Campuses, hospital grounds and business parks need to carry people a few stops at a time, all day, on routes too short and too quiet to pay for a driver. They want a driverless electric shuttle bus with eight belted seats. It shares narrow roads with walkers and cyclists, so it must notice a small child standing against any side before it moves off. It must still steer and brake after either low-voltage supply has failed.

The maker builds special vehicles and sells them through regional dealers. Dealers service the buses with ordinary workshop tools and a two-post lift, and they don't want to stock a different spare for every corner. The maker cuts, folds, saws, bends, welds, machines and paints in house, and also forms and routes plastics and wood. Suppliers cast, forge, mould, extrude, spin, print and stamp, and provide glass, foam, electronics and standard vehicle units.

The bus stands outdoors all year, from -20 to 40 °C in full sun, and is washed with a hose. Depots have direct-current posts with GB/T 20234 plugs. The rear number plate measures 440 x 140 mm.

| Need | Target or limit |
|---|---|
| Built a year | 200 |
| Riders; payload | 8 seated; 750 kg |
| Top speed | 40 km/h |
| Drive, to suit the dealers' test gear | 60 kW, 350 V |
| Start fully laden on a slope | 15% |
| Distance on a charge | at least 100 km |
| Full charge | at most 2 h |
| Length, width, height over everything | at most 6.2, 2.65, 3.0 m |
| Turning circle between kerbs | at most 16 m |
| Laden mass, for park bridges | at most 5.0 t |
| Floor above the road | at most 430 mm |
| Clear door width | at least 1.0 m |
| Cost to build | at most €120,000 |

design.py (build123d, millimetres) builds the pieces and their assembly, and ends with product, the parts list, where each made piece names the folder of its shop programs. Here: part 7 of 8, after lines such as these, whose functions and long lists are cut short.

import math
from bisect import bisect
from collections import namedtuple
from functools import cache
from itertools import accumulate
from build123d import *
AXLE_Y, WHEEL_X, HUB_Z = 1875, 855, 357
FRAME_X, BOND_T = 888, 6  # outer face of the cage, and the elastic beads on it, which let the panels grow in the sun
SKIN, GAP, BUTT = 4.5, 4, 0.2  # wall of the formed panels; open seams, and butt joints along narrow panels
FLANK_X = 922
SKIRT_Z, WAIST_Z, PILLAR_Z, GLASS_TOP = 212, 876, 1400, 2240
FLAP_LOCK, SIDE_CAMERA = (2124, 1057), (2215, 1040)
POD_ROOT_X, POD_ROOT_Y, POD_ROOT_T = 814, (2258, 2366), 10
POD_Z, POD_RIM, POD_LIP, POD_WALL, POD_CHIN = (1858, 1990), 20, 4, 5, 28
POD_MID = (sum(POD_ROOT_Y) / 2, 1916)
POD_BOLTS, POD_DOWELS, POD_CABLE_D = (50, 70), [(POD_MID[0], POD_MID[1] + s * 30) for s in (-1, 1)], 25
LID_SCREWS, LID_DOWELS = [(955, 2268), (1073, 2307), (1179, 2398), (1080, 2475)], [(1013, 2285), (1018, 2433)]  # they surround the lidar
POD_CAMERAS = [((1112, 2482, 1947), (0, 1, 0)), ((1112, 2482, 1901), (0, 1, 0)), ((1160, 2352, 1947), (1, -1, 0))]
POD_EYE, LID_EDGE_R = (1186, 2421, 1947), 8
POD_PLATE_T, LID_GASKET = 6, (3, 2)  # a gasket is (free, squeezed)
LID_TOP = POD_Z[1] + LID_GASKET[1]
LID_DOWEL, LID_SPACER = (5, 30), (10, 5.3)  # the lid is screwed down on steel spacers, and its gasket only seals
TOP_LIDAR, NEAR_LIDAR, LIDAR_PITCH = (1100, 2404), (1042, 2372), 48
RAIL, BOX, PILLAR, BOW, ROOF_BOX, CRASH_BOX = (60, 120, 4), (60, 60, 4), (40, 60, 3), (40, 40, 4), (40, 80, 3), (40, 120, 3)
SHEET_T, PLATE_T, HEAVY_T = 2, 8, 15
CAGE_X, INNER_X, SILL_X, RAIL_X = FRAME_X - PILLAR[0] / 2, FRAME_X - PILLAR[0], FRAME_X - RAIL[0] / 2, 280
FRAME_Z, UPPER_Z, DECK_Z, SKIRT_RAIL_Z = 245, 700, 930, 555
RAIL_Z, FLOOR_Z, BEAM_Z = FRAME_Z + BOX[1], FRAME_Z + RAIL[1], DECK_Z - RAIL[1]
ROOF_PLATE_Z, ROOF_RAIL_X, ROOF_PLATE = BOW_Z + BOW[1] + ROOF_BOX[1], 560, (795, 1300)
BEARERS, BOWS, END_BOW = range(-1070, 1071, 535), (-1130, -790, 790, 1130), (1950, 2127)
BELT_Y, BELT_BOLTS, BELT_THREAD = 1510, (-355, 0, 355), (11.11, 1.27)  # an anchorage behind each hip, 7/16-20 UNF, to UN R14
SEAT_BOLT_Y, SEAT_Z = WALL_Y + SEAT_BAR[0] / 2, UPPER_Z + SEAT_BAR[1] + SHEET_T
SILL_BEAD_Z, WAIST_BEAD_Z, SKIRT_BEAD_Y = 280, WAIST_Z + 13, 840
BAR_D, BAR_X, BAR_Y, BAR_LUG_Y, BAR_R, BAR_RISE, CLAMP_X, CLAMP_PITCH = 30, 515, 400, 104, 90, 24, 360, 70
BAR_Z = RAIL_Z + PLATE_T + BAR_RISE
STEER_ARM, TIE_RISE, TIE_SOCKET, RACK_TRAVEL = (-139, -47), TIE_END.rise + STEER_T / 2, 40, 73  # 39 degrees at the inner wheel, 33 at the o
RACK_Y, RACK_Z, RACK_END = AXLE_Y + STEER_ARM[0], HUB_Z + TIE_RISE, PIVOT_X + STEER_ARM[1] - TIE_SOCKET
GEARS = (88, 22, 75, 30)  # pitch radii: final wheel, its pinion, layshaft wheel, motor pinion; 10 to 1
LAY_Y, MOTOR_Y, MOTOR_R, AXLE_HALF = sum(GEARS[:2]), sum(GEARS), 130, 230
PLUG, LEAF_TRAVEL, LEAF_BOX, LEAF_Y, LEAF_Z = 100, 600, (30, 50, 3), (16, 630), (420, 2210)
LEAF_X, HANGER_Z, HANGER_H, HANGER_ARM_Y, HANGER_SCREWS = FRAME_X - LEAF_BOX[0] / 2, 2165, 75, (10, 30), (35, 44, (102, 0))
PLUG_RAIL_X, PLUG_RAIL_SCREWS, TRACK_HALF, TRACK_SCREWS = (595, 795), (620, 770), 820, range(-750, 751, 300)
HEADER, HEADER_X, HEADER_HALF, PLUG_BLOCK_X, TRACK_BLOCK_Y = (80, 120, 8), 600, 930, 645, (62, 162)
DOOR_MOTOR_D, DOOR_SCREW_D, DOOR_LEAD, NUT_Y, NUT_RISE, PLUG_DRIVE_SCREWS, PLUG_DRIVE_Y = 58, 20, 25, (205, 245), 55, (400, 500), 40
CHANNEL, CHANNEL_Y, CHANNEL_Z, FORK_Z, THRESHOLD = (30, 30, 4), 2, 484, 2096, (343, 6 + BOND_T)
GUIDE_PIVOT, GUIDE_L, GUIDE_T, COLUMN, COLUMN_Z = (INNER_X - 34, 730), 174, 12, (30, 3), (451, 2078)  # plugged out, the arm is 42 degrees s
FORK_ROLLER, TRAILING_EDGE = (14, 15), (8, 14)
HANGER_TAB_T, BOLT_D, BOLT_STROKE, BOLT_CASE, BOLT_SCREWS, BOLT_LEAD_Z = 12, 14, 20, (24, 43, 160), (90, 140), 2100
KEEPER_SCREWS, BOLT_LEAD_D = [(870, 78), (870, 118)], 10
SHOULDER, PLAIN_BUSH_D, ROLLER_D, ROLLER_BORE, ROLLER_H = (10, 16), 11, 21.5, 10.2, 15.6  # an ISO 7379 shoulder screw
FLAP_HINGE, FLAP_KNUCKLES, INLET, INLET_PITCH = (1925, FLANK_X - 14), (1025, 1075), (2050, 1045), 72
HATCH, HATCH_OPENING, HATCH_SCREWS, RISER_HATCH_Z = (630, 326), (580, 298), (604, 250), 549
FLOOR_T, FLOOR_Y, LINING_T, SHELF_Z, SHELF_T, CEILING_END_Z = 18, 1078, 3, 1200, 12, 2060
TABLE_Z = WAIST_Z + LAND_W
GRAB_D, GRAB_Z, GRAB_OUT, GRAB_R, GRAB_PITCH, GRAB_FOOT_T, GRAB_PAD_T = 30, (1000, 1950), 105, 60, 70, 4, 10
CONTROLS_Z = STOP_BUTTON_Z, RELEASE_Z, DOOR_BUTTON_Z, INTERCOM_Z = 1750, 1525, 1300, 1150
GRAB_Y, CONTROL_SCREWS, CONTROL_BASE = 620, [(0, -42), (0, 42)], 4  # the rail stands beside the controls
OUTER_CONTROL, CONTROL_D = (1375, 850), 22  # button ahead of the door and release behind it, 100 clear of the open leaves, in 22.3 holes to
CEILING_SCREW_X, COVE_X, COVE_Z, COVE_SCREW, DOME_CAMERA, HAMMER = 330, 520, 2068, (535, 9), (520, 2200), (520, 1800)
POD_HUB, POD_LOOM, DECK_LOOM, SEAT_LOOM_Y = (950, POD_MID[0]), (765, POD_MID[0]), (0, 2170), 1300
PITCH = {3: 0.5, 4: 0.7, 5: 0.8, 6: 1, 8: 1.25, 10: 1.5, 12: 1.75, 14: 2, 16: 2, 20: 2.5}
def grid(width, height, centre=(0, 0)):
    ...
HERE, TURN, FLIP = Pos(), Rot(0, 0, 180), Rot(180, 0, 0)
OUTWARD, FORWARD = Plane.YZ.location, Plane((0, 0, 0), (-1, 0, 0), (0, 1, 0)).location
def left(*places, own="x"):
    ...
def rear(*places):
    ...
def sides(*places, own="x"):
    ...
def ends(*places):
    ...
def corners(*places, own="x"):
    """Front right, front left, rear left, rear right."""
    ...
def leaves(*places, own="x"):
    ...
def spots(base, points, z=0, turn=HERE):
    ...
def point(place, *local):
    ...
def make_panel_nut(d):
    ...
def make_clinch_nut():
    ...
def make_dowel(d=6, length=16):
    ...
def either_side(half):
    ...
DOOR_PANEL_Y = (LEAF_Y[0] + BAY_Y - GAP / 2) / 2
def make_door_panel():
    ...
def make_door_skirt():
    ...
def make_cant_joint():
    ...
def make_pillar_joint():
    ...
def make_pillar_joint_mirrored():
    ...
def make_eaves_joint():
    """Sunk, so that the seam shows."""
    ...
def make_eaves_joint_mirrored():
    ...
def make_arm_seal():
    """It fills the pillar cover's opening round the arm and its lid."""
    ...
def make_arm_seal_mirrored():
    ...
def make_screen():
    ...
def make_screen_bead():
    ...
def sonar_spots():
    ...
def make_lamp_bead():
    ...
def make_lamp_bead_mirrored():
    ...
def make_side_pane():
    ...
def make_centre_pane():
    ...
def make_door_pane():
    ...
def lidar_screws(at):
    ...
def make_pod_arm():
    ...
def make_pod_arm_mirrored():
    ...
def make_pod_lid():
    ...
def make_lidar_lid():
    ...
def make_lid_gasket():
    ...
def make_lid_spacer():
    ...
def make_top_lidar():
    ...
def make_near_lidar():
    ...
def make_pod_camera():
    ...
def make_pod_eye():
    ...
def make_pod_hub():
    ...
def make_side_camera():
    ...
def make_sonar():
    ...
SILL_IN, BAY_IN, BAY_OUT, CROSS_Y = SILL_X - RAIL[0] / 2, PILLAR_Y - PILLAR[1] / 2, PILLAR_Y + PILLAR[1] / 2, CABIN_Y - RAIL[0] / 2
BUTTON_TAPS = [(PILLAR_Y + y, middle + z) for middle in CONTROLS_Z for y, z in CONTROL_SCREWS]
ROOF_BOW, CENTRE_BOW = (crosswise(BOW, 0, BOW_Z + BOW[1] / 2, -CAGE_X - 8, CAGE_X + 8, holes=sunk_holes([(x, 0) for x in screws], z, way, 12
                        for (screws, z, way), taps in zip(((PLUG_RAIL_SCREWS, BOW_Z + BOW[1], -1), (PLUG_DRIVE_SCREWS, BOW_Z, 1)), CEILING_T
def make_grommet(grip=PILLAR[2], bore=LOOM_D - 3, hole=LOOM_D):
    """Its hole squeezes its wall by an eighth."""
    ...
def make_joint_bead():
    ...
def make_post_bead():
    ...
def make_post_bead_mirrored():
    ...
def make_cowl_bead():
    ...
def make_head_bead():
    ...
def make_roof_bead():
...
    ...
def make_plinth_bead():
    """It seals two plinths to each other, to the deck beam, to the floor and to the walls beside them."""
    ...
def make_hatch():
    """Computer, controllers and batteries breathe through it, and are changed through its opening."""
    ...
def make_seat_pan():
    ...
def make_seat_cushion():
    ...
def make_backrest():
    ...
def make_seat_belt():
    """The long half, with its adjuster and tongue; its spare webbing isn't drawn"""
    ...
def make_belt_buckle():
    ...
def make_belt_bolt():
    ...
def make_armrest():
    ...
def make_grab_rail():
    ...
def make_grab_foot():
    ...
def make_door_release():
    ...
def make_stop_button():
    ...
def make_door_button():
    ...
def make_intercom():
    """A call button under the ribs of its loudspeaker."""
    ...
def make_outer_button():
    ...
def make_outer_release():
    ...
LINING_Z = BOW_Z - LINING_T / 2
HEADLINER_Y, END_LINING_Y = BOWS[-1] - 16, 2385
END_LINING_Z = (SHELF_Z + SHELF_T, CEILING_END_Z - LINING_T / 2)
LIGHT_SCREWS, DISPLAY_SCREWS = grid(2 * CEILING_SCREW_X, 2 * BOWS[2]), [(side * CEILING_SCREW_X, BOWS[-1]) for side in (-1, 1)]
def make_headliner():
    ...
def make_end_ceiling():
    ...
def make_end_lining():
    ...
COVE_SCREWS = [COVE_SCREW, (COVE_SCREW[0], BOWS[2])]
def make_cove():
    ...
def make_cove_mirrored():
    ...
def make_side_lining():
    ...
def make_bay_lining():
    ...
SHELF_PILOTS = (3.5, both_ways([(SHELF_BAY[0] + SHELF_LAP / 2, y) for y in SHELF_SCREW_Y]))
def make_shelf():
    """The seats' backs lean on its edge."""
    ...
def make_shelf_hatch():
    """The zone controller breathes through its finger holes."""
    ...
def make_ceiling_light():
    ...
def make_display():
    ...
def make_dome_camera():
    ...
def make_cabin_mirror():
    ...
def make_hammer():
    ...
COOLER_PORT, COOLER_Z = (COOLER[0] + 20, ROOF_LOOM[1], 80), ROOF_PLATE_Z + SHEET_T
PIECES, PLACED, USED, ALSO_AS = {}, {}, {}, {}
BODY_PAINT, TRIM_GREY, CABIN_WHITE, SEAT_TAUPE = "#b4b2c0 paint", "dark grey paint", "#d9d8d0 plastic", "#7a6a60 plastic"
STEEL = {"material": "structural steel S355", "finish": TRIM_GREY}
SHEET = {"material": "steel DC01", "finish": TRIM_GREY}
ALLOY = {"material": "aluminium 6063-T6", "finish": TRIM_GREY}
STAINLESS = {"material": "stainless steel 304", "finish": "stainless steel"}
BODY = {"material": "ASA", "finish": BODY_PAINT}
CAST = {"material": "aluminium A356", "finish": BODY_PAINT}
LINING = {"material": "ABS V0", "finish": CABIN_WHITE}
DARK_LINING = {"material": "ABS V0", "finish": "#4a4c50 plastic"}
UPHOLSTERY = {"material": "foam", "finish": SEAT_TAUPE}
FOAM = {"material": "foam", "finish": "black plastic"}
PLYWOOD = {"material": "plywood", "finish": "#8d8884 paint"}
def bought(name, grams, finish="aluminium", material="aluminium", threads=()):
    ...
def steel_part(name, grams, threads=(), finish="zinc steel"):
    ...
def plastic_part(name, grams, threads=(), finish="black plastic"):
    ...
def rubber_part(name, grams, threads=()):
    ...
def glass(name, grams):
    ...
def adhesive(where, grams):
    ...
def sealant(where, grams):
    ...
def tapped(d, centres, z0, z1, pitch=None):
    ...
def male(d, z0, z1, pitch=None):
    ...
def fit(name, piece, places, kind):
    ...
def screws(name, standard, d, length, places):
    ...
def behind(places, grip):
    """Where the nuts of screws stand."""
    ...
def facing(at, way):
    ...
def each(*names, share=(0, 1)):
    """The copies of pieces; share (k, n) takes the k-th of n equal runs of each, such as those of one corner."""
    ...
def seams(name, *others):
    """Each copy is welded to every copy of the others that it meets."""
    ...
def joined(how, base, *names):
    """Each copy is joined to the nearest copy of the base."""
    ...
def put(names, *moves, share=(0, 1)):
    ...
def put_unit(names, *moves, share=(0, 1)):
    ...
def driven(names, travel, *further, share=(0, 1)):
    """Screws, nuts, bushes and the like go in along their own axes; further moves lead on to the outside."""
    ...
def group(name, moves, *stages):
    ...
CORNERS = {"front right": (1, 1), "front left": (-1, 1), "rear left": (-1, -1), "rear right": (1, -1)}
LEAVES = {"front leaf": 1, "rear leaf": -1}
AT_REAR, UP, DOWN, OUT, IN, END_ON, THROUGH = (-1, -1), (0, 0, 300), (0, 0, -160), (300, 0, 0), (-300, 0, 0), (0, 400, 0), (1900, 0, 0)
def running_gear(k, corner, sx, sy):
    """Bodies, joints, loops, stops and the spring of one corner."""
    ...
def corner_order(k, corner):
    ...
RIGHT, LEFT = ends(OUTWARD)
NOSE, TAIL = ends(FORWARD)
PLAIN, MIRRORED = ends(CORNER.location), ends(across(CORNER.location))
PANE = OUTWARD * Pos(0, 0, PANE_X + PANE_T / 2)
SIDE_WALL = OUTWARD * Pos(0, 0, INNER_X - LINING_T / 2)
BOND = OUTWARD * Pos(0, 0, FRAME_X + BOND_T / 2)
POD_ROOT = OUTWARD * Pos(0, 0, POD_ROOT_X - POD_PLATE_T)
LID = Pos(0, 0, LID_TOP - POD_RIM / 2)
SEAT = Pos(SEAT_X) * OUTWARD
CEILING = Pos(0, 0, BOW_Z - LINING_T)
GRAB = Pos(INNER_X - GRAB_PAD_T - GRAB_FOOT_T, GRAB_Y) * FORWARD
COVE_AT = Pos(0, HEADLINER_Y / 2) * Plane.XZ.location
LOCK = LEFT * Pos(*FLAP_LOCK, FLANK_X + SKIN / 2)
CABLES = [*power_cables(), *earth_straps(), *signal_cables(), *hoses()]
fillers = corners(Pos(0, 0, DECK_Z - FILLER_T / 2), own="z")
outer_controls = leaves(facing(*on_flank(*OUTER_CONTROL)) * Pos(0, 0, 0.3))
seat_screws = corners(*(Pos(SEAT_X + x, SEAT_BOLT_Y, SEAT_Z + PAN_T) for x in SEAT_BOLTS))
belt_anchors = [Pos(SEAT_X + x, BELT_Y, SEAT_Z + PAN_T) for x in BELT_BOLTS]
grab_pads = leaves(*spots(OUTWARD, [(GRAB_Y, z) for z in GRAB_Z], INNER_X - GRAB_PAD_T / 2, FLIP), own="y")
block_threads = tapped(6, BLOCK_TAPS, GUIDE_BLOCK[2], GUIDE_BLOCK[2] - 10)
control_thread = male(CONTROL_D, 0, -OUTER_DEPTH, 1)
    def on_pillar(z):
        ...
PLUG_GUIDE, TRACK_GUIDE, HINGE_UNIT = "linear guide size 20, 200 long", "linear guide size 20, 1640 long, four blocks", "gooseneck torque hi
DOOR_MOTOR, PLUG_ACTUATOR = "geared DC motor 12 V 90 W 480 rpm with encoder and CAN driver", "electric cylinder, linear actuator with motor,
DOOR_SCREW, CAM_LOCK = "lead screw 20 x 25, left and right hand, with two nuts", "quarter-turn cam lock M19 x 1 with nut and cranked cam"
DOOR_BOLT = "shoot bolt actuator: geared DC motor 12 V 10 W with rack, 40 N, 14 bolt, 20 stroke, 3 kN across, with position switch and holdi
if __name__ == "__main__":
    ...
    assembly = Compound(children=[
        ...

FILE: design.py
        *fit("Waist bead", make_waist_bead(), corners(BOND, own="z"), adhesive("waist", 180)),  # Waist bead
        *fit("Bay bead", make_straight_bead(2 * BAY_IN), rear(*spots(BOND, [(0, z) for z in (WAIST_BEAD_Z, SKIRT_RAIL_Z, SILL_BEAD_Z)])), adhesive("centre bay", 150)),  # Bay bead
        *fit("Skirt bead", make_straight_bead(280), corners(BOND * Pos(SKIRT_BEAD_Y, SKIRT_RAIL_Z)), adhesive("skirt rail", 33)),  # Skirt bead
        *fit("Sill bead", make_straight_bead(370), corners(BOND * Pos(SKIRT_BEAD_Y, SILL_BEAD_Z)), adhesive("sill", 44)),  # Sill bead
        *fit("Arch bead", make_arch_bead(), ends(HERE), adhesive("wheel arch", 530)),  # Arch bead
        *fit("Arch bead mirrored", make_arch_bead_mirrored(), ends(HERE), adhesive("opposite wheel arch", 530)),  # Arch bead mirrored
        *fit("Bumper bead", make_bumper_bead(), ends(HERE), adhesive("bumper stay", 210)),  # Bumper bead
        *fit("Bumper bead mirrored", make_bumper_bead_mirrored(), ends(HERE), adhesive("opposite bumper stay", 210)),  # Bumper bead mirrored
        *fit("Eaves joint", make_eaves_joint(), [RIGHT, LEFT], adhesive("eaves seam", 6)),  # Eaves joint
        *fit("Eaves joint mirrored", make_eaves_joint_mirrored(), [RIGHT, LEFT], adhesive("opposite eaves seam", 6)),  # Eaves joint mirrored
        *fit("Arm seal", make_arm_seal(), [RIGHT, LEFT], rubber_part("non-setting butyl sealant bead, sensor arm", 20)),  # Arm seal
        *fit("Arm seal mirrored", make_arm_seal_mirrored(), [RIGHT, LEFT], rubber_part("non-setting butyl sealant bead, opposite sensor arm", 20)),  # Arm seal mirrored
        *fit("Bowl bead", make_bowl_bead(), [LEFT], adhesive("charge pocket", 210)),  # Bowl bead
        *fit("Cant joint", make_cant_joint(), [RIGHT, LEFT], sealant("cant joint", 22)),  # Cant joint
        *fit("Pillar joint", make_pillar_joint(), [RIGHT, LEFT], sealant("pillar joint", 13)),  # Pillar joint
        *fit("Pillar joint mirrored", make_pillar_joint_mirrored(), [RIGHT, LEFT], sealant("opposite pillar joint", 13)),  # Pillar joint mirrored
        *fit("Post bead", make_post_bead(), ends(HERE), adhesive("screen post", 290)),  # Post bead
        *fit("Post bead mirrored", make_post_bead_mirrored(), ends(HERE), adhesive("opposite screen post", 290)),  # Post bead mirrored
        *fit("Cowl bead", make_cowl_bead(), ends(HERE), adhesive("cowl", 320)),  # Cowl bead
        *fit("Head bead", make_head_bead(), ends(HERE), adhesive("head rail", 330)),  # Head bead
        *fit("Deck bead", make_deck_bead(), corners(Pos(0, 0, DECK_Z + SHEET_T / 2), own="z"), adhesive("side of the deck", 25)),  # Deck bead
        *fit("Deck filler", make_deck_filler(), fillers[:2] + fillers[3:], FOAM),  # Deck filler
        *fit("Drain filler", make_drain_filler(), fillers[2:3], FOAM),  # Drain filler
        *fit("Roof bead", make_roof_bead(), ends(HERE), adhesive("roof", 420)),  # Roof bead
        *fit("Brow bead", make_brow_bead(), ends(HERE), adhesive("brow and roof seams", 1000)),  # Brow bead
        *fit("Gutter bead", make_gutter_bead(), ends(HERE), adhesive("gutter", 2400)),  # Gutter bead
        *fit("Joint bead", make_joint_bead(), spots(HERE, [(0, y) for y in either_side([0, ROOF_PLATE[1] - GAP / 2])], COOLER_Z - SHEET_T / 2), adhesive("edge of a roof plate", 18)),  # Joint bead
        *fit("Hump bead", make_hump_bead(), ends(Pos(0, 0, COOLER_Z)), adhesive("foot of the roof fairing", 520)),  # Hump bead
        *fit("Ridge strip", make_ridge_strip(), ends(HERE), rubber_part("self-adhesive EPDM strip 20 x 6", 250)),  # Ridge strip
        *fit("Nose bead", make_nose_bead(), ends(HERE), adhesive("deck edge", 310)),  # Nose bead
        *fit("Seam strip", make_seam_strip(), ends(HERE), rubber_part("self-adhesive EPDM strip 20 x 10", 250)),  # Seam strip
        *fit("Rib bead", make_rib_bead(), ends(HERE), adhesive("fascia rib", 60)),  # Rib bead
        *fit("Rib bead mirrored", make_rib_bead_mirrored(), ends(HERE), adhesive("opposite fascia rib", 60)),  # Rib bead mirrored
        *fit("Lamp bead", make_lamp_bead(), PLAIN, adhesive("lamp", 330)),  # Lamp bead
        *fit("Lamp bead mirrored", make_lamp_bead_mirrored(), MIRRORED, adhesive("opposite lamp", 330)),  # Lamp bead mirrored
        *fit("Screen bead", make_screen_bead(), [NOSE, TAIL], adhesive("screen", 2000)),  # Screen bead
        *fit("Side bead", make_side_bead(), [RIGHT, LEFT], adhesive("side pane", 450)),  # Side bead
        *fit("Side bead mirrored", make_side_bead_mirrored(), [RIGHT, LEFT], adhesive("opposite side pane", 450)),  # Side bead mirrored
        *fit("Centre bead", make_centre_bead(), [LEFT], adhesive("centre pane", 600)),  # Centre bead
        *fit("Screen", make_screen(), [NOSE, TAIL], glass("curved laminated glass screen, tinted, 6 thick", 30000)),  # Screen
        *fit("Side pane", make_side_pane(), corners(PANE, own="z"), glass("toughened glass side pane, tinted, 5 thick", 22500)),  # Side pane
        *fit("Centre pane", make_centre_pane(), rear(PANE), glass("toughened glass centre pane, tinted, 5 thick", 21900)),  # Centre pane
        # Sensors
        *fit("Pod arm", make_pod_arm(), ends(HERE), CAST),  # Pod arm
        *fit("Pod arm mirrored", make_pod_arm_mirrored(), ends(HERE), CAST),  # Pod arm mirrored
        *fit("Pod dowel", make_dowel(), corners(*spots(POD_ROOT, POD_DOWELS)), {"bought": "ISO2338 6x16"}),  # Pod dowel
        *screws("Pod screw", "ISO4762", 8, 16, corners(*spots(POD_ROOT, grid(*POD_BOLTS, POD_MID), 0, FLIP))),  # Pod screw
        *fit("Pod grommet", make_grommet(POD_PLATE_T + POD_ROOT_T), corners(*spots(POD_ROOT, [POD_MID], 0, FLIP)), rubber_part("EPDM sleeve grommet 25 x 16", 4)),  # Pod grommet
        *fit("Lid gasket", make_lid_gasket(), corners(Pos(0, 0, LID_TOP - POD_RIM - LID_GASKET[0] / 2), own="z"), FOAM),  # Lid gasket
        *fit("Lid spacer", make_lid_spacer(), corners(*spots(HERE, LID_SCREWS, POD_Z[1] - POD_RIM)), steel_part("stainless spacer washer 5.3 x 10 x 2", 1, finish="stainless steel")),  # Lid spacer
        *fit("Lidar lid", make_lidar_lid(), sides(LID, own="z"), {"material": "aluminium 6061-T6", "finish": BODY_PAINT}),  # Lidar lid
        *fit("Lid dowel", make_dowel(*LID_DOWEL), sides(*spots(HERE, LID_DOWELS, LID_TOP - LID_DOWEL[1])), {"bought": "ISO2338 5x30"}),  # Lid dowel
        *fit("Pod lid", make_pod_lid(), rear(*sides(LID, own="z")), BODY),  # Pod lid
        *screws("Lid screw", "ISO7380", 5, 30, corners(*spots(HERE, LID_SCREWS, LID_TOP))),  # Lid screw
        *fit("Top lidar", make_top_lidar(), sides(Pos(*TOP_LIDAR, LID_TOP)), bought("spinning lidar 12 V 12 W", 900, "#77757f paint", threads=tapped(5, lidar_screws((0, 0)), 0, 12))),  # Top lidar
        *fit("Near lidar", make_near_lidar(), corners(Pos(*NEAR_LIDAR, POD_Z[0]), own="y"), bought("near-field lidar 12 V 8 W", 350, "#77757f paint", threads=tapped(5, lidar_screws((0, 0)), 0, -10))),  # Near lidar
        *screws("Near lidar screw", "ISO4762", 5, 12, corners(*spots(HERE, lidar_screws(NEAR_LIDAR), POD_Z[0] + POD_WALL))),  # Near lidar screw
        *fit("Pod camera", make_pod_camera(), corners(*(facing(*camera) for camera in POD_CAMERAS)), bought("camera 12 V 2 W, M20 x 1 barrel", 40, "#33323a paint", threads=male(20, 0, -24, 1))),  # Pod camera
        *fit("Camera nut", make_panel_nut(20), corners(*behind([facing(*camera) for camera in POD_CAMERAS], POD_WALL + 2)), steel_part("panel nut M20 x 1", 6, tapped(20, [(0, 0)], -2, 2, 1))),  # Camera nut
        *fit("Pod eye", make_pod_eye(), corners(facing(POD_EYE, (1, 0, 0))), bought("fisheye camera 12 V 1 W, M12 x 1 barrel", 15, "#33323a paint", threads=male(12, 0, -18, 1))),  # Pod eye
        *fit("Pod hub", make_pod_hub(), corners(Pos(*POD_HUB, POD_Z[0] + POD_WALL)), bought("camera and lidar hub 12 V 3 W", 90, "black paint")),  # Pod hub
        *fit("Side camera", make_side_camera(), sides(RIGHT * Pos(*SIDE_CAMERA, FLANK_X + 1), own="y"), plastic_part("blind-spot camera 12 V 2 W in its housing", 120, finish="#55545c plastic")),  # Side camera
        *fit("Sonar", make_sonar(), rear(*sides(*(facing(p + n * BUTT, n) for p, n in sonar_spots()))), plastic_part("ultrasonic parking sensor 12 V", 20, finish="#55545c plastic")),  # Sonar
        # The door
        *fit("Plug rail", make_plug_rail(), [Pos(-PLUG_BLOCK_X) * place for place in PLUG_BLOCKS], steel_part(PLUG_GUIDE, 480, tapped(6, [(x, 0) for x in PLUG_RAIL_SCREWS], 0, 12))),  # Plug rail
        *fit("Plug block", make_guide_block(), PLUG_BLOCKS, steel_part(PLUG_GUIDE, 520, block_threads)),  # Plug block
        *fit("Plug actuator", make_plug_actuator(), [PLUG_DRIVE], bought(PLUG_ACTUATOR, 1000, threads=tapped(6, [(x, -PLUG_DRIVE_Y) for x in PLUG_DRIVE_SCREWS], BOW[1] / 2, BOW[1] / 2 + 10))),  # Plug actuator
        *fit("Plug rod", make_plug_rod(), [PLUG_DRIVE], steel_part(PLUG_ACTUATOR, 550, tapped(6, [(PLUG_BLOCK_X, 0)], -PLUG_FOOT, 12 - PLUG_FOOT))),  # Plug rod
        *fit("Door header", make_door_header(), [DOOR_HEADER.place], {**ALLOY, "finish": "aluminium"}),  # Door header
        *fit("Track rail", make_track_rail(), [ON_HEADER], steel_part(TRACK_GUIDE, 3800, tapped(6, [(y, 0) for y in TRACK_SCREWS], 0, 12))),  # Track rail
        *fit("Track block", make_guide_block(), leaves(*(ON_HEADER * Pos(y) for y in TRACK_BLOCK_Y)), steel_part(TRACK_GUIDE, 520, block_threads)),  # Track block
        *fit("Hanger foot", make_hanger_foot(), leaves(ON_HEADER * Pos(0, 0, NUT_SEAT - PLATE_T / 2), own="z"), STEEL),  # Hanger foot
        *fit("Hanger arm", make_hanger_arm(), leaves(Pos(0, sum(HANGER_ARM_Y) / 2, HANGER_Z) * Plane.XZ.location, own="z"), STEEL),  # Hanger arm
        *fit("Hanger tab", make_hanger_tab(), leaves(OUTWARD * Pos(0, HANGER_Z, LEAF_IN - HANGER_TAB_T / 2), own="z"), STEEL),  # Hanger tab
        *fit("Plug fork", make_plug_fork(), leaves(Pos(0, FORK_Y) * Plane.XZ.location, own="z"), STEEL),  # Plug fork
        *fit("Lead screw", make_lead_screw(), [ON_HEADER], steel_part(DOOR_SCREW, 4200)),  # Lead screw
        *fit("Lead nut", make_lead_nut(), leaves(ON_HEADER, own="y"), bought(DOOR_SCREW, 150)),  # Lead nut
        *fit("Door motor", make_door_motor(), [ON_HEADER], bought(DOOR_MOTOR, 1500, "black paint", threads=tapped(6, END_SCREWS, 0, 12))),  # Door motor
        *fit("Door rotor", make_door_rotor(), [ON_HEADER], steel_part(DOOR_MOTOR, 700)),  # Door rotor
        *fit("Screw bearing", make_screw_bearing(), [ON_HEADER * TURN], bought("pedestal bearing, 12 bore", 520, threads=tapped(6, END_SCREWS, 0, 12))),  # Screw bearing
        *screws("Header screw", "ISO4762", 6, 16, spots(ON_HEADER, [(y, 0) for y in TRACK_SCREWS], -HEADER[2], FLIP) + leaves(*spots(ON_HEADER, END_SCREWS, -HEADER[2], FLIP))),  # Header screw
        *fit("Leaf stile", make_leaf_stile(), leaves(Pos(0, (LEAF_Y[1] + LEAF_SPAN[1]) / 2) * LEAF_STILE.place), ALLOY),  # Leaf stile
        *fit("Leaf rail", make_leaf_rail(), leaves(*(Pos(0, 0, z) * LEAF_RAIL.place for z in (LEAF_Z[0] + LEAF_BOX[1] / 2, WAIST_Z))), ALLOY),  # Leaf rail
        *fit("Lock stile", make_lock_stile(), leaves(LOCK_STILE.place, own="y"), ALLOY),  # Lock stile
        *fit("Door lock", make_door_lock(), leaves(BOLT_AT, own="y"), steel_part(DOOR_BOLT, 560, [{"male": False, "d": 5, "pitch": PITCH[5], "from": mouth, "to": end} for mouth, end in BOLT_TAPS])),  # Door lock
        *fit("Lock plunger", make_lock_plunger(), leaves(BOLT_AT), steel_part(DOOR_BOLT, 140)),  # Lock plunger
        *fit("Stile grommet", make_grommet(LEAF_BOX[2], 7, BOLT_LEAD_D), leaves(*spots(OUTWARD, [(BOLT_Y, BOLT_LEAD_Z)], LEAF_IN, FLIP)), rubber_part("EPDM grommet 10 x 3", 1)),  # Stile grommet
        *fit("Door keeper", make_door_keeper(), leaves(Pos(0, 0, FLOOR_Z + HEAVY_T / 2), own="z"), {**STEEL, "finish": "zinc steel"}),  # Door keeper
        *fit("Leaf head", make_leaf_head(), leaves(LEAF_HEAD.place), ALLOY),  # Leaf head
        *fit("Guide channel", make_guide_channel(), leaves(GUIDE_CHANNEL.place), ALLOY),  # Guide channel
        *screws("Hanger screw", "ISO4017", 8, 30, leaves(*spots(OUTWARD * Pos(0, HANGER_Z), grid(*HANGER_SCREWS), LEAF_IN - HANGER_TAB_T, FLIP))),  # Hanger screw
        *fit("Door bead", make_straight_bead(LEAF_SPAN[1] - LEAF_SPAN[0]), leaves(*spots(BOND, [(sum(LEAF_Y) / 2, z) for z in (LEAF_Z[0] + LEAF_BOX[1] / 2, WAIST_BEAD_Z)])), adhesive("door panel", 60)),  # Door bead
        *fit("Door panel", make_door_panel(), leaves(RIGHT * Pos(DOOR_PANEL_Y)), BODY),  # Door panel
        *fit("Door skirt", make_door_skirt(), leaves(RIGHT * Pos(DOOR_PANEL_Y)), BODY),  # Door skirt
        *fit("Leaf bead", make_leaf_bead(), leaves(RIGHT * Pos(sum(LEAF_Y) / 2)), adhesive("door pane", 500)),  # Leaf bead
        *fit("Door pane", make_door_pane(), leaves(PANE, own="z"), glass("toughened glass door pane, tinted, 5 thick", 10900)),  # Door pane
        *fit("Leaf lining", make_leaf_lining(), leaves(OUTWARD * Pos(0, 0, LEAF_IN - LINING_T / 2), own="z"), DARK_LINING),  # Leaf lining
        *fit("Sensitive edge", make_sensitive_edge(), leaves(Pos(0, LEAF_Y[0] - EDGE_FREE / 2) * Plane.XZ.location, own="z"), rubber_part("hollow EPDM sensitive door edge 40 x 18", 700)),  # Sensitive edge
        *fit("Trailing edge", make_trailing_edge(), leaves(OUTWARD * Pos(0, 0, LEAF_IN - TRAILING_EDGE[0] / 2), own="z"), rubber_part("hollow EPDM sensitive door edge 14 x 8", 150)),  # Trailing edge
        *fit("Leaf seal", make_leaf_seal(), leaves(OUTWARD * Pos(0, 0, LEAF_X + 2), own="z"), rubber_part("hollow EPDM door seal 12 x 6", 120)),  # Leaf seal
        *fit("Threshold seal", make_threshold_seal(), [RIGHT * Pos(0, 0, FRAME_X + THRESHOLD[1] / 2)], rubber_part("hollow EPDM door seal 8 x 12", 90)),  # Threshold seal
        *fit("Door column", make_door_column(), leaves(Pos(*GUIDE_PIVOT, COLUMN_Z[0])), STEEL),  # Door column
        *fit("Guide arm", make_guide_arm(), leaves(*(pin * Pos(-GUIDE_L, 0, -GUIDE_T / 2) for pin in GUIDE_PINS), own="z"), STEEL),  # Guide arm
        *fit("Column bush", make_column_bush(), leaves(*COLUMN_BUSHES), steel_part("flanged PTFE-lined plain bush 10 x 11 x 14", 2)),  # Column bush
        *fit("Guide pin", make_shoulder_screw(), leaves(*GUIDE_PINS), steel_part("shoulder screw ISO 7379 10 x 16, M8", 24, male(8, 0, -13))),  # Guide pin
        *fit("Upper pivot", make_shoulder_screw(20), leaves(COLUMN_ENDS[1]), steel_part("shoulder screw ISO 7379 10 x 20, M8", 27, male(8, 0, -13))),  # Upper pivot
        *fit("Guide roller", make_guide_roller(), leaves(GUIDE_PINS[0] * Pos(0, 0, (SHOULDER[1] - ROLLER_H) / 2)), {"material": "acetal (POM)", "finish": "white plastic"}),  # Guide roller
        *fit("Fork roller", make_fork_roller(), leaves(GUIDE_PINS[1] * Pos(0, 0, (SHOULDER[1] - FORK_ROLLER[1]) / 2)), bought("oiled sintered bronze bush 10 x 14 x 15", 8, "bronze", "sintered bronze")),  # Fork roller
        # The cabin
        *fit("Floor board", make_floor_board(), ends(Pos(0, 0, FLOOR_Z + FLOOR_T / 2)), {**PLYWOOD, "finish": TRIM_GREY}),  # Floor board
        *fit("Plinth", make_plinth(), corners(SEAT, own="z"), SHEET),  # Plinth
        *fit("Plinth bead", make_plinth_bead(), ends(OUTWARD), adhesive("plinths", 60)),  # Plinth bead

        *fit("Clinch nut", make_clinch_nut(), corners(*spots(RISER_HATCH, grid(*HATCH_SCREWS), -1.5 * SHEET_T, FLIP)), {"bought": "CLINCH M5"}),  # Clinch nut
        *fit("Hatch", make_hatch(), corners(RISER_HATCH), SHEET),  # Hatch
        *screws("Hatch screw", "ISO7380", 5, 8, corners(*spots(RISER_HATCH, grid(*HATCH_SCREWS), SHEET_T / 2))),  # Hatch screw
        *fit("Seat pan", make_seat_pan(), corners(SEAT, own="z"), SHEET),  # Seat pan
        *fit("Seat belt", make_seat_belt(), corners(*(anchor * OUTWARD for anchor in belt_anchors[::2]), own="z"), steel_part("lap belt, adjustable half with tongue and anchor", 350, finish="#c9c2b6 plastic")),  # Seat belt
        *fit("Belt buckle", make_belt_buckle(), corners(belt_anchors[1] * OUTWARD, own="z"), steel_part("twin lap belt buckle with anchor", 600, finish="#c9c2b6 plastic")),  # Belt buckle
        *fit("Belt bolt", make_belt_bolt(), corners(*(anchor * Pos(0, 0, 2) for anchor in belt_anchors)), steel_part("seat belt bolt 7/16-20 UNF x 25", 31, male(BELT_THREAD[0], 0, -25, BELT_THREAD[1]))),  # Belt bolt
        *screws("Seat screw", "ISO7380", 10, 20, seat_screws),  # Seat screw
        *fit("Seat cushion", make_seat_cushion(), corners(CUSHION_AT), UPHOLSTERY),  # Seat cushion
        *fit("Backrest", make_backrest(), corners(BACKREST_AT), UPHOLSTERY),  # Backrest
        *fit("Armrest", make_armrest(), ends(Pos(0, SEAT_BOLT_Y, SEAT_Z)), steel_part("padded bus armrest", 2600, finish=SEAT_TAUPE)),  # Armrest
        *fit("Table", make_table(), [Pos(0, 0, TABLE_Z)], {**PLYWOOD, "finish": "#b9aea8 paint"}),  # Table
        *screws("Table screw", "TAPPING", 6.3, 19, spots(HERE, [at[:2] for at, *_ in TABLE_PILOTS], TABLE_Z - PILLAR[2], FLIP)),  # Table screw
        *fit("Shelf", make_shelf(), ends(Pos(0, 0, SHELF_Z + SHELF_T / 2)), PLYWOOD),  # Shelf
        *fit("Shelf hatch", make_shelf_hatch(), ends(SHELF_HATCH), PLYWOOD),  # Shelf hatch
        *screws("Shelf screw", "TAPPING", 4.8, 22, ends(*spots(SHELF_HATCH, SHELF_PILOTS[1], SHELF_T / 2))),  # Shelf screw
        *fit("Hammer", make_hammer(), sides(Pos(*HAMMER, SHELF_Z + SHELF_T), own="y"), plastic_part("emergency hammer in its holder", 180, finish="red plastic")),  # Hammer
        *fit("Grab rail", make_grab_rail(), leaves(GRAB, own="z"), STAINLESS),  # Grab rail
        *fit("Grab foot", make_grab_foot(), [pad * Pos(0, 0, (GRAB_PAD_T + GRAB_FOOT_T) / 2) for pad in grab_pads], STAINLESS),  # Grab foot
        *screws("Grab screw", "ISO7380", 6, 12, [pad * Pos(0, side * GRAB_PITCH / 2, GRAB_PAD_T / 2 + GRAB_FOOT_T) for pad in grab_pads for side in (-1, 1)]),  # Grab screw
        *fit("Stop button", make_stop_button(), on_pillar(STOP_BUTTON_Z), plastic_part("emergency stop button, two channels, in a surface-mounting case", 150, finish="red plastic")),  # Stop button
        *fit("Door release", make_door_release(), on_pillar(RELEASE_Z), plastic_part("emergency door release with Bowden cable, surface-mounting", 160, finish="red plastic")),  # Door release
        *fit("Door button", make_door_button(), on_pillar(DOOR_BUTTON_Z), plastic_part("door push button, surface-mounting", 50, finish="green plastic")),  # Door button
        *fit("Intercom", make_intercom(), on_pillar(INTERCOM_Z), plastic_part("emergency intercom 12 V 5 W with call button, microphone, loudspeaker and door warning tone, surface-mounting", 110, finish="yellow plastic")),  # Intercom
        *screws("Control screw", "ISO7380", 5, 10, spots(OUTWARD, BUTTON_TAPS, INNER_X - CONTROL_BASE, FLIP)),  # Control screw
        *fit("Outer button", make_outer_button(), outer_controls[:1], plastic_part("sealed door push button, M22", 35, control_thread, "green plastic")),  # Outer button
        *fit("Outer release", make_outer_release(), outer_controls[1:], plastic_part("outside emergency door release with Bowden cable, M22", 90, control_thread, "red plastic")),  # Outer release
        *fit("Control nut", make_panel_nut(CONTROL_D), behind(outer_controls, SKIN + 2.4), steel_part("panel nut M22 x 1", 6, tapped(CONTROL_D, [(0, 0)], -2, 2, 1))),  # Control nut
        *fit("Headliner", make_headliner(), [Pos(0, 0, LINING_Z)], LINING),  # Headliner
        *fit("End ceiling", make_end_ceiling(), ends(OUTWARD), LINING),  # End ceiling
        *fit("End lining", make_end_lining(), ends(Pos(0, 0, sum(END_LINING_Z) / 2)), LINING),  # End lining
        *fit("Cove", make_cove(), ends(COVE_AT), LINING),  # Cove
        *fit("Cove mirrored", make_cove_mirrored(), ends(*left(COVE_AT, own="z")), LINING),  # Cove mirrored
        *screws("Cove screw", "ISO7380", 4, 8, corners(*spots(CEILING, COVE_SCREWS, 0, FLIP))),  # Cove screw
        *fit("Side lining", make_side_lining(), corners(SIDE_WALL, own="z"), {**LINING, "finish": SEAT_TAUPE}),  # Side lining
        *fit("Bay lining", make_bay_lining(), rear(SIDE_WALL), DARK_LINING),  # Bay lining
        *fit("Ceiling light", make_ceiling_light(), [CEILING * FLIP], plastic_part("LED ceiling panel 12 V 40 W", 9000, finish="white plastic")),  # Ceiling light
        *fit("Display", make_display(), [CEILING * Pos(0, BOWS[-1])], plastic_part("passenger display 12 V 25 W", 4500)),  # Display
        *screws("Ceiling screw", "ISO7380", 4, 12, spots(CEILING, LIGHT_SCREWS + DISPLAY_SCREWS, -4, FLIP)),  # Ceiling screw
        *fit("Dome camera", make_dome_camera(), sides(Pos(*DOME_CAMERA, END_LINING_Z[1]) * FLIP), plastic_part("dome camera 12 V 3 W", 200)),  # Dome camera
        *fit("Cabin mirror", make_cabin_mirror(), [Pos(0, END_LINING_Y - 60, END_LINING_Z[1])], plastic_part("stick-on cabin mirror", 220)),  # Cabin mirror
    ])

    gear = [running_gear(k, corner, *signs) for k, (corner, signs) in enumerate(CORNERS.items())]
    gear = {key: [item for corner in gear for item in corner[key]] for key in gear[0]}
    LEAF_PIECES = ("Track block", "Hanger foot", "Hanger arm", "Hanger tab", "Track block screw", "Lead nut", "Nut screw", "Leaf stile", "Lock stile", "Stile grommet", "Door lock", "Lock screw", "Leaf rail", "Leaf head", "Guide channel", "Hanger screw",
                   "Door bead", "Door panel", "Door skirt", "Leaf bead", "Door pane", "Leaf lining", "Sensitive edge", "Trailing edge", "Leaf seal")
    ARCH_PANELS = tuple(f"Arch panel {corner}" for corner in CORNERS)
    FASCIA_CORNERS = ("Fascia corner", "Fascia corner mirrored", "Sonar corner", "Sonar corner mirrored")
    LAMP_BEADS, SIDE_BEADS, POD_ARMS = (("Lamp bead", "Lamp bead mirrored"), ("Side bead", "Side bead mirrored"), ("Pod arm", "Pod arm mirrored"))
    RIB_BEADS, POST_BEADS, PILLAR_JOINTS = ((name, f"{name} mirrored") for name in ("Rib bead", "Post bead", "Pillar joint"))
    ARCH_BEADS, BUMPER_BEADS, EAVES_JOINTS, ARM_SEALS, HOUSINGS, PRISM_TAPES, SERVICE_PANELS, BUMPER_CORNERS, PILLAR_COVERS = ((name, f"{name} mirrored") for name in (
        "Arch bead", "Bumper bead", "Eaves joint", "Arm seal", "Lamp housing", "Prism tape", "Service panel", "Bumper corner", "Pillar cover"))
    UNBOLTED = {f"{leaf} bolt": BOLT_STROKE for leaf in LEAVES}
    OFF_SEAT, OFF_SILL = [(0, -500, 0), (0, 0, 660), THROUGH], [(-100, -200, 0), (0, 0, 900), (-1900, 0, 0)]
    DIAGONAL, RATIO = (200, 200, 0), GEARS[0] * GEARS[2] / GEARS[1] / GEARS[3]

    product = {
        "name": "Driverless electric shuttle bus",
        "yearly": 200,
        "pieces": PIECES,
        "bodies": {
            "frame": ["Sill-1"],
            "rack": ["Rack bar-1", "Tie socket-1", "Tie socket-2"],
            **dict(gear["bodies"]),
            "layshaft": ["Layshaft-1"], "rotor": ["Motor rotor-1"], "door screw": each("Lead screw", "Door rotor"),
            "door header": each("Door header", "Plug block", "Plug rod", "Track rail", "Door motor", "Screw bearing", "Plug block screw", "Header screw", "Plug rod screw", "Plug fork", "Fork screw", "Wire post"),
            **{leaf: each(*LEAF_PIECES, share=(k, 2)) for k, leaf in enumerate(LEAVES)},
            **{bolt: [plunger] for bolt, plunger in zip(UNBOLTED, each("Lock plunger"))},
            **{f"{leaf} guide": each("Door column", "Guide arm", "Guide roller", "Fork roller", "Guide pin", "Lower pivot", "Upper pivot", share=(k, 2)) for k, leaf in enumerate(LEAVES)},
            "charge flap": each("Charge flap", "Hinge leaf", "Flap lock", "Lock nut"), "flap lock": each("Lock core", "Lock cam", "Cam screw")},
        "joins": [
            # MAG fillet welds on the steel, TIG on the door leaves and grab rails
            *seams("Sill", "Cross beam", "Floor bearer", "Arch post", "Bay pillar", "Button pillar", "Wheel liner"),
            *seams("Floor bearer", "Pack rail", "Computer tray", "Battery tray"), *seams("Fascia tab", "Radiator tray", "Converter tray"),
            *seams("Lower rail", "Cross beam", "Rail sleeve", "Rail post", "Pivot plate", "Crash beam", "Outrigger", "Radiator tray", "Converter tray"),
            *seams("Rail post", "Upper rail", "Web plate", "Pivot plate", "Toe block"),
            *seams("Upper rail", "Seat beam", "Belt beam", "Deck post", "Pump tray", "Inverter tray"), *seams("Belt gusset", "Belt beam", "Arch post"),
            *seams("Deck beam", "Deck post", "Tower beam", "Deck rail"),
            *seams("Tower beam", "Damper lug"), *seams("Deck beam", "Torque lug"), *seams("Drive cradle", "Mount lug"),
            *seams("Corner post", "Outrigger", "Deck rail", "Wheel liner", "Lamp bracket"),
            *seams("Arch post", "Seat beam", "Deck rail", "Skirt rail", "Waist slope"),
            *(seam for pillar in ("Bay pillar", "Button pillar") for seam in seams(pillar, "Waist rail", "Skirt rail", "Bay rail", "Hoop", "Grab pad", "Column lug")),
            *seams("Waist slope", "Waist rail", "Hoop", "Inlet plate"),
            *joined("weld", "Hoop", "Post stay", "Post foot"), *joined("weld", "Screen post", "Post stay", "Post foot"), *joined("weld", "Cowl rail", "Post foot"),
            *seams("Head stay", "Brow bow", "Head rail"), *seams("Glazing bar", "Bay pillar", "Bay rail"),
            *seams("Hoop", "Deck rail", "Roof bow", "Centre bow", "Brow bow", "Pod plate", "Inlet plate"),
            *seams("Roof rail", "Roof bow", "Centre bow", "Roof former", "Roof sleeve"), *seams("Brow bow", "Brow former"), *seams("Bay rail", "Table arm"),
            *seams("Cross beam", "Computer tray", "Battery tray"), *seams("Partition", "Computer tray", "Battery tray", "Seat beam"), *seams("Deck", "Shelf stand"),
            *seams("Sill", "Bay wall", "Sill closer"), *seams("Bay wall", "Partition", "Computer tray", "Battery tray"), *seams("Wheel liner", "Sill closer", "Spandrel"), *seams("Spandrel", "Deck beam"),
            *seams("Bumper stay", "Crash beam", "Corner post"), *seams("Roof former", "Antenna plate"), *seams("Drain stub", "Roof plate"), *seams("Inlet bowl", "Inlet plate", "Hoop", "Bowl stub"),
            *joined("weld", "Pod plate", "Upper pod rib", "Lower pod rib"), *joined("weld", "Screen post", "Upper pod rib", "Lower pod rib"),
            *seams("Lower wishbone", "Pivot tube", "Arm rib", "Arm lug", "Bar lug"), *seams("Upper wishbone", "Pivot tube"),
            *(seam for stile in ("Leaf stile", "Lock stile") for seam in seams(stile, "Leaf rail", "Leaf head", "Guide channel")), *seams("Leaf rail", "Guide channel"), *seams("Grab rail", "Grab foot"),
            *seams("Hanger arm", "Hanger foot", "Hanger tab"), *seams("Door column", "Guide arm"),
            *joined("press", "Pivot tube", "Pivot bush"), *joined("press", ("Lower wishbone", "Upper wishbone"), "Ball joint"),
            *joined("press", POD_ARMS, "Pod dowel", "Lid dowel"), *joined("press", "Column lug", "Column bush"),
            *joined("press", ("Knuckle", "Knuckle mirrored"), "Ball stud", "Tie stud"), *joined("press", "Reducer case", "Drive mount"), *joined("press", "Torque link", "Torque bush"),
            *joined("press", "Controller base", "Standoff"), *joined("press", "Plinth", "Clinch nut"), *joined("press", "Deck", "Deck clinch nut"),  # clinched: the sheet flows into their grooves
            # Grommets are pushed in until their barbs are through
            *joined("press", "Cross beam", "Beam grommet"), *joined("press", POD_ARMS, "Pod grommet"), *joined("press", ("Computer tray", "Battery tray"), "Cable entry", "Rear cable entry"),
            *joined("press", ("Bay pillar", "Button pillar"), "Grommet"), *joined("press", ("Roof plate", "Bay wall"), "Roof grommet"), *joined("press", ("Deck", "Bay wall"), "Hose grommet", "Blind grommet"),
            *joined("press", ("Roof plate", "Spandrel", "Radiator baffle"), "Lead grommet"), *joined("press", "Brow former", "Brow grommet"), *joined("press", "Wheel liner", "Liner cap"), *joined("press", "Lock stile", "Stile grommet"),
            *joined("press", "Deck", "Charge grommet", "Deck entry", "Rear deck entry"),
            # Elastic polyurethane adhesive; its thin lines under floor, deck and roof plates aren't drawn
            *joined("glue", "Waist bead", "Waist slope", "Waist rail", *ARCH_PANELS), *joined("glue", "Skirt bead", "Skirt rail", "Service panel", "Service panel mirrored"),
            *joined("glue", "Bay bead", "Bay rail", "Sill-2", "Skirt flap"), *joined("glue", "Waist panel", "Bay bead-1", "Bay bead-2"),
            *joined("glue", "Sill", "Sill bead"), *joined("glue", "Sill bead", "Skirt end", "Skirt end mirrored"),
            *joined("glue", ARCH_BEADS, "Wheel liner", "Sill closer", *ARCH_PANELS, *SERVICE_PANELS, *FASCIA_CORNERS, *BUMPER_CORNERS),
            *joined("glue", BUMPER_BEADS, "Bumper stay", *BUMPER_CORNERS), *joined("glue", ("Front bumper", "Rear bumper"), *BUMPER_BEADS),
            *joined("glue", PILLAR_COVERS, *EAVES_JOINTS, *ARM_SEALS), *joined("glue", "Bowl bead", "Inlet bowl", "Arch panel rear left"),
            *joined("glue", HOUSINGS, *LAMP_BEADS, "Housing gasket"), *joined("glue", "Rear fascia", "Plate lamp"), *(bond for sill in each("Sill") for bond in joined("glue", sill, "Floor board")),
            *joined("glue", "Hoop bead", "Hoop", "Pillar cover", "Pillar cover mirrored", "Cant cover", "Cant cover mirrored"),
            *joined("glue", "Cant joint", "Cant cover", "Cant cover mirrored"), *joined("glue", PILLAR_JOINTS, "Pillar cover", "Pillar cover mirrored", *ARCH_PANELS),
            *joined("glue", POST_BEADS, "Screen post"), *joined("glue", "Cowl bead", "Cowl rail"), *joined("glue", "Screen bead", *POST_BEADS, "Cowl bead"), *joined("glue", "Head bead", "Head rail", "Roof cap"),
            *joined("glue", "Deck rail", "Deck bead", "Deck filler", "Drain filler"), *joined("glue", "Deck lid", "Deck gasket"), *joined("glue", "Plinth bead", "Plinth"), *joined("glue", "Air conditioner", "Outlet gasket"),
            *joined("glue", "Deck beam", "Deck"), *joined("glue", "Deck", "Nose bead"), *joined("glue", "Nose bead", "Nose panel", "Tail panel"),
            *(bond for rail in each("Roof rail") for bond in joined("glue", rail, "Roof plate")),
            *(bond for half in each("Roof plate") for bond in joined("glue", half, "Gutter bead")),
            *joined("glue", "Gutter bead", "Roof strip", "Roof strip mirrored", "Cant cover", "Cant cover mirrored"),
            *joined("glue", "Hump bead", "Roof plate", "Hump side", "Hump end", "Hump cheek", "Hump cheek mirrored"), *joined("glue", "Roof plate", "Joint bead", "Air duct"),
            *joined("glue", "Roof bead", "Roof former", "Roof cap"), *joined("glue", "Brow bead", "Brow former", "Roof cap", "Cant cover", "Cant cover mirrored"),
            *joined("glue", "Bumper absorber", "Crash beam", "Front bumper", "Rear bumper", "Bumper corner", "Bumper corner mirrored"),
            *joined("glue", "Fascia absorber", "Crash beam", *FASCIA_CORNERS), *joined("glue", "Front bumper", "Number plate"),
            *joined("glue", ("Front fascia", "Rear fascia"), *RIB_BEADS), *joined("glue", "Fascia rib", *RIB_BEADS),
            *joined("glue", LAMP_BEADS, *ARCH_PANELS, *FASCIA_CORNERS, "Lamp lens", "Lamp lens mirrored"),
            *joined("glue", FASCIA_CORNERS, *PRISM_TAPES, "Sonar"), *joined("glue", PRISM_TAPES, "Reflector", "Reflector mirrored"), *joined("glue", ARCH_PANELS, "Side camera", *SIDE_BEADS),
            *joined("glue", "Screen bead", "Screen", "Roof cap", "Nose panel", "Tail panel", "Pillar cover", "Pillar cover mirrored"),
            *joined("glue", SIDE_BEADS, "Side pane"), *joined("glue", "Centre bead", "Centre pane", "Glazing bar"),
            *joined("glue", POD_ARMS, "Pod hub"), *joined("glue", "Charge flap", "Hinge leaf"),
            *joined("glue", "Leaf rail", "Door bead", "Leaf lining"), *joined("glue", "Door bead", "Door panel", "Door skirt"), *joined("glue", "Leaf bead", "Leaf head", "Door pane"),
            *joined("glue", "Floor bearer", "Floor board"), *joined("glue", "Shelf", "Shelf stand"),
            # Seals and light fittings are self-adhesive
            *joined("glue", "Lock stile", "Sensitive edge"), *joined("glue", "Leaf stile", "Trailing edge"), *joined("glue", "Leaf head", "Leaf seal"), *joined("glue", "Sill", "Threshold seal"),
            *joined("glue", "Hump side", "Ridge strip"), *joined("glue", ("Nose panel", "Tail panel"), "Seam strip"), *joined("glue", "Roof plate", "Cooler gasket"),
            *joined("glue", ("Lidar lid", "Pod lid"), "Lid gasket"), *joined("glue", "Shelf", "Hammer"), *joined("glue", "End ceiling", "Dome camera", "Cabin mirror"),
            # Cushions and linings hang on self-adhesive hook-and-loop tape, and pull off for service
            *joined("glue", "Seat pan", "Seat cushion", "Backrest"), *joined("glue", "Roof bow", "Headliner", "End ceiling"), *joined("glue", "Shelf", "End lining"),
            *joined("glue", "End ceiling", "End lining"), *joined("glue", "Waist rail", "Side lining"), *joined("glue", "Bay rail-2", "Bay lining")],
        "joints": [
            {"name": "steering", "type": "slide", "on": "frame", "moves": "rack", "at": [0, RACK_Y, RACK_Z], "axis": [1, 0, 0], "range": [-RACK_TRAVEL, RACK_TRAVEL]},
            *gear["joints"],
            *({"name": name, "type": "hinge", "on": "frame", "moves": name, "at": point(DRIVE, 0, rise, CASE_Z[1] - 7), "axis": [-1, 0, 0]} for name, rise in (("layshaft", LAY_Y), ("rotor", MOTOR_Y))),
            {"name": "door plug", "type": "slide", "on": "frame", "moves": "door header", "at": point(PLUG_BLOCKS[1], 0, 0, 12), "axis": [1, 0, 0], "range": [0, PLUG], "after": UNBOLTED},
            *({"name": f"{leaf} bolt", "type": "slide", "on": leaf, "moves": f"{leaf} bolt", "at": [LEAF_X, side * BOLT_Y, LEAF_Z[0] + 15], "axis": [0, 0, 1], "range": [0, BOLT_STROKE]} for leaf, side in LEAVES.items()),
            *({"name": leaf, "type": "slide", "on": "door header", "moves": leaf, "at": point(ON_HEADER, side * TRACK_BLOCK_Y[0], 0, 12), "axis": [0, side, 0], "range": [0, LEAF_TRAVEL],
               "after": {**UNBOLTED, "door plug": PLUG}} for leaf, side in LEAVES.items()),
            {"name": "door screw", "type": "hinge", "on": "door header", "moves": "door screw", "at": point(ON_HEADER, SCREW_HALF + 20, 0, SCREW_H), "axis": [0, 1, 0]},
            *({"name": f"{leaf} guide", "type": "hinge", "on": "frame", "moves": f"{leaf} guide", "at": [GUIDE_PIVOT[0], side * GUIDE_PIVOT[1], COLUMN_Z[0] - 1.5 * GUIDE_T], "axis": [0, 0, side]} for leaf, side in LEAVES.items()),
            {"name": "charge flap", "type": "hinge", "on": "frame", "moves": "charge flap", "at": point(LEFT, FLAP_HINGE[0], sum(FLAP_KNUCKLES) / 2, FLAP_HINGE[1]), "axis": [0, 0, -1], "range": [0, 90],
             "holds_by": ["Hinge foot-1", "Hinge leaf-1"], "after": {"flap lock": 90}},
            {"name": "flap lock", "type": "hinge", "on": "charge flap", "moves": "flap lock", "at": point(LOCK, 0, 0, 0), "axis": [-1, 0, 0], "range": [0, 90], "holds_by": ["Flap lock-1", "Lock core-1"]}],
        "loops": [*gear["loops"], *({"between": [slotted, f"{leaf} guide"], "type": "slot", "at": [CHANNEL_X, side * ROLLER_Y[0], z], "axis": [0, 0, 1], "along": [0, 1, 0]}
                                    for leaf, side in LEAVES.items() for slotted, z in ((leaf, COLUMN_Z[0] + ROLLER_H / 2), ("door header", FORK_Z)))],
        "stops": [
            *gear["stops"],
            {"joint": "steering", "at": -RACK_TRAVEL, "between": ["Tie socket-1", "Rack housing-1"]}, {"joint": "steering", "at": RACK_TRAVEL, "between": ["Tie socket-2", "Rack housing-1"]},
            *({"joint": "door plug", "at": end, "between": ["Plug rod-1", "Plug actuator-1"]} for end in (0, PLUG)),
            *({"joint": leaf, "at": 0, "between": each("Sensitive edge")} for leaf in LEAVES),
            *({"joint": bolt, "at": end, "between": pair} for bolt, *pair in zip(UNBOLTED, each("Lock plunger"), each("Door lock")) for end in (0, BOLT_STROKE)),
            *({"joint": leaf, "at": LEAF_TRAVEL, "between": pair} for leaf, *pair in zip(LEAVES, each("Lead nut"), each("Door motor", "Screw bearing"))),
            *({"joint": name, "at": end, "between": pair} for name, pair in (("charge flap", each("Hinge leaf", "Hinge foot")), ("flap lock", each("Lock core", "Flap lock"))) for end in (0, 90))],
        "couples": [{"follows": "layshaft", "drive": "rear right output", "ratio": -GEARS[0] / GEARS[1], "between": ["Layshaft-1", "Right output-1"], "unit": True},
                    {"follows": "rotor", "drive": "layshaft", "ratio": -GEARS[2] / GEARS[3], "between": ["Motor rotor-1", "Layshaft-1"], "unit": True},
                    {"follows": "door screw", "drive": "front leaf", "ratio": 360 / DOOR_LEAD, "between": ["Lead screw-1", "Lead nut-1"], "unit": True},
                    {"follows": "rear leaf", "drive": "door screw", "ratio": DOOR_LEAD / 360, "between": ["Lead nut-2", "Lead screw-1"], "unit": True}],
        "springs": [*gear["springs"], *({"copy": bar, "from": [f"{end} right lower arm", [BAR_X, side * (AXLE_Y + BAR_LUG_Y), BAR_Z]], "to": [f"{end} left lower arm", [-BAR_X, side * (AXLE_Y + BAR_LUG_Y), BAR_Z]]}
                                        for bar, end, side in zip(each("Roll bar"), ("front", "rear"), (1, -1)))],
        "rolls": {"along": [0, 1, 0], "wheels": [[f"{corner} wheel", tyre] for corner, tyre in zip(CORNERS, each("Tyre"))], "driven_by": "rear right wheel"},
        "drives": [
            # 195 N m rated and 350 peak at the motor; 1780 degrees a second are 40 km/h.
            # The differential shares this torque between both rear wheels, and all four wheels brake
            {"joint": "rear right wheel", "by": ["Motor stator-1", "Motor rotor-1"], "rated": 195 * RATIO, "peak": 350 * RATIO, "speed": 1780, "brake": True},
            {"joint": "steering", "by": ["Rack housing-1", "Rack bar-1"], "rated": 9000, "peak": 14000, "speed": 55},
            {"joint": "door plug", "by": ["Plug actuator-1", "Plug rod-1"], "rated": 250, "peak": 400, "speed": 95, "brake": True},
            *({"joint": bolt, "by": pair, "rated": 15, "peak": 40, "speed": 100} for bolt, *pair in zip(UNBOLTED, each("Door lock"), each("Lock plunger"))),
            {"joint": "front leaf", "by": ["Door motor-1", "Door rotor-1"], "rated": 100, "peak": 150, "speed": 200}],
        "tools": [{"on": "Floor board-1", "at": [0, 1, FLOOR_Z + FLOOR_T], "payload_kg": 750}],
        # Rails. 350 V, 170 A at full power: traction battery, through its two contactors, to the distribution box, whose fuses feed the inverter (250 A),
        #   charger and inlet (125 A, a cable to each pole), air conditioner (20 A) and two converters (10 A each); orange cables. Green straps earth the cases, each to its own screw on a masked pad
        #   that is waxed afterwards; the cooler's is a core of its cable.
        # 12 V A and B share nothing but the welded frame, their return. Each has its own converter (140 A, back through its case's strap), auxiliary battery, 250 A main fuse, a fuse for each lead,
        #   and its own earth screw; red cables. Each carries 65 A steady and 150 A peak, or 130 and 210 if the other is dead.
        #   A: front brake unit (50 A), one winding of the rack (38). B: rear brake unit (50), the rack's other winding (38), body controller with its loads (19).
        #   Both, through a fuse and a diode each: master controller, computer (50), front zone controller with its loads (48), rear zone controller with its loads (11).
        # Motor: inverter, three phase cables and the resolver's lead. Inverter, charger, battery and both brake units: traction CAN. Rack and its angle sensors: steering CAN.
        #   The computer reaches the rack and both brake units by a CAN of its own as well; blue cables.
        # Door motor with its encoder and sensitive edges, plug actuator with its lock switches, shoot bolts, door buttons, intercom, air conditioner's controls, display and ceiling light:
        #   body controller, on the body CAN, with fused leads up the front door pillar. A closing door reverses at 150 N, until it is within 4 of shut.
        #   The cores for edges and bolts share the door motor's lead, and go on from its plug to each leaf in a coiled PUR cord, which the leaf draws out along a guide wire.
        #   That is a coated steel rope between two shoulder screws under the header; its eyes and its tensioner are left out
        #   Each door release, inside and outside, frees the plug actuator's brake by a Bowden cable, without power; its lock switch then drops the shoot bolts' supply.
        # Brakes are split by axle: the right unit feeds both front calipers, the left both rear ones. The leads of their parking brakes and wheel-speed sensors
        #   are drawn as one with the brake hose, and its three screwed P-clips at each wheel are left out
        # Lidars and cameras: pod hub, down the corner pillar, zone controller, Ethernet to the computer. Sonars, lamps, horn, sounders, fans and pump: zone controller.
        #   Both antennas: down the front pillars to the navigation unit, whose router also carries the intercom's calls.
        # The stop button opens two hard-wired channels; each drops a relay on the master controller. Their contacts, in series, feed the battery's contactors, the relay
        #   of the door's drives and the hold-off input of each brake unit, so the button, a blown fuse or a broken wire cuts the drives and brakes the bus without any
        #   processor of the controller's; yellow cables. The rack stays live, to hold the lane while it stops.
        # Coolant: tank, pump, inverter, motor, radiator, tank, in 16 bore hose, which loses 0.13 bar at 10 l/min.
        # Rain and condensate leave the roof's well by four flush drains, one in each corner, with hoses down the corner pillars. Hose clips are left out
        # The cores, pairs and supply wires that share a way are drawn as one cable, and the ties that hold them to the frame are left out
        "cables": CABLES,
        "order": [
            # Underframe and cage
            {"put": ["Sill-1"]}, *put("Cross beam, Floor bearer", UP), *put("Sill-2", OUT), *put("Pack rail", DOWN),
            *put("Computer tray, Battery tray, Lower rail, Rail post, Web plate, Toe block", UP), *put("Crash beam", END_ON), *put("Outrigger, Rail sleeve", DOWN),
            *put("Radiator tray, Converter tray, Fascia tab, Upper rail", UP), *put("Pivot plate, Corner post, Arch post", OUT), *put("Seat beam, Belt beam, Belt gusset, Partition, Bay wall, Deck post, Pump tray, Inverter tray", UP),
            *put("Deck beam, Tower beam", UP), *put("Damper lug, Deck rail", OUT), *put("Torque lug", (0, 0, -600)), *put("Wheel liner", (450, 0, 0)), *put("Lamp bracket, Spandrel", END_ON),
            *put("Sill closer", OUT), *put("Bumper stay", DOWN),
            *put("Bay pillar, Button pillar", UP), *put("Grab pad, Column lug", IN), *put("Skirt rail, Bay rail, Waist rail, Waist slope, Hoop, Glazing bar", OUT),
            *put("Table arm, Roof bow, Centre bow, Roof rail, Brow bow, Brow former, Roof former, Roof sleeve", UP), *put("Inlet plate", IN), *group("inlet bowl", [OUT], put("Inlet bowl, Bowl stub", DOWN)),
            *put("Pod plate, Post stay, Post foot, Screen post, Cowl rail, Head stay, Head rail, Antenna plate", END_ON), *put("Upper pod rib, Lower pod rib", IN),
            # Running gear. From here on, machine screws that have no lock nut go in with thread lock; those of the suspension are of class 10.9.
            *driven("Beam grommet", 80, DOWN), *put_unit("Rack housing, Rack bar", (0, 139, 0), (800, 0, 0)), *driven("Rack bolt", 130, (0, 0, -400)), *driven("Rack nut", 60, (0, 0, -400)),
            *group("brake units", [(0, 0, -400)], put("Brake cradle, Brake unit", UP), driven("Brake unit screw", 20)),
            *group("drive unit", [(0, 0, -500)], put("Drive cradle, Mount lug", UP),
                   group("electric axle", [UP], put_unit("Reducer case, Motor stator, Motor rotor, Layshaft, Right output, Left output", UP), driven("Drive mount", 150)),
                   driven("Mount bolt", 200), driven("Mount nut-1", 30, (0, -200, 0)), driven("Mount nut-2, Mount nut-3", 30, (0, 200, 0))),
            *driven("Cradle bolt", 95), *driven("Cradle nut", 25, (700, 0, 0)),
            *group("torque link", [(0, -1500, 0), (1000, 0, 0)], put("Torque link", UP), driven("Torque bush", 50)), *driven("Torque bolt, Torque nut", 81, (0, 80, 0), (0, 0, 400), (0, 1100, 0)),
            *(step for k, corner in enumerate(CORNERS) for step in corner_order(k, corner)),
            *driven("Hub nut", 30), *put("Roll bar", (0, 70, 0), (0, 0, 85), (0, 700, 0)), *put("Bar clamp", (0, 0, 80), END_ON), *driven("Clamp screw", 80, END_ON),
            # Electrics, cooling and the roof unit
            *put("Horn, Sounder", (0, 0, 56), END_ON), *driven("Horn screw, Earth lug, Earth screw", 70, (0, 500, 0)),

            *put("Converter", (0, 0, 56), END_ON), *put("Radiator", (0, 45, 0), (0, 0, 56), END_ON), *put("Coolant pump, Coolant tank, Brake reservoir, Distribution box, Inverter, Charger", (0, 0, 340), (0, 600, 0)), *put("Lamp unit, Tail lamp", END_ON),
            *put("Computer, Body controller, Aux battery, Cable entry, Rear cable entry", (0, 0, 900)), *driven("Low tray screw", 70, END_ON), *driven("Tray screw", 220, (0, 500, 0)), *driven("Seat tray screw, Return lug, Return screw", 900),
            *put("Radiator baffle", (0, 0, 800), (0, 600, 0)), *driven("Baffle screw", 20, (0, 0, 60), END_ON), *driven("Spandrel screw", 30, UP), *put("Radar", (0, 0, 56), END_ON), *driven("Radar screw", 70, END_ON),
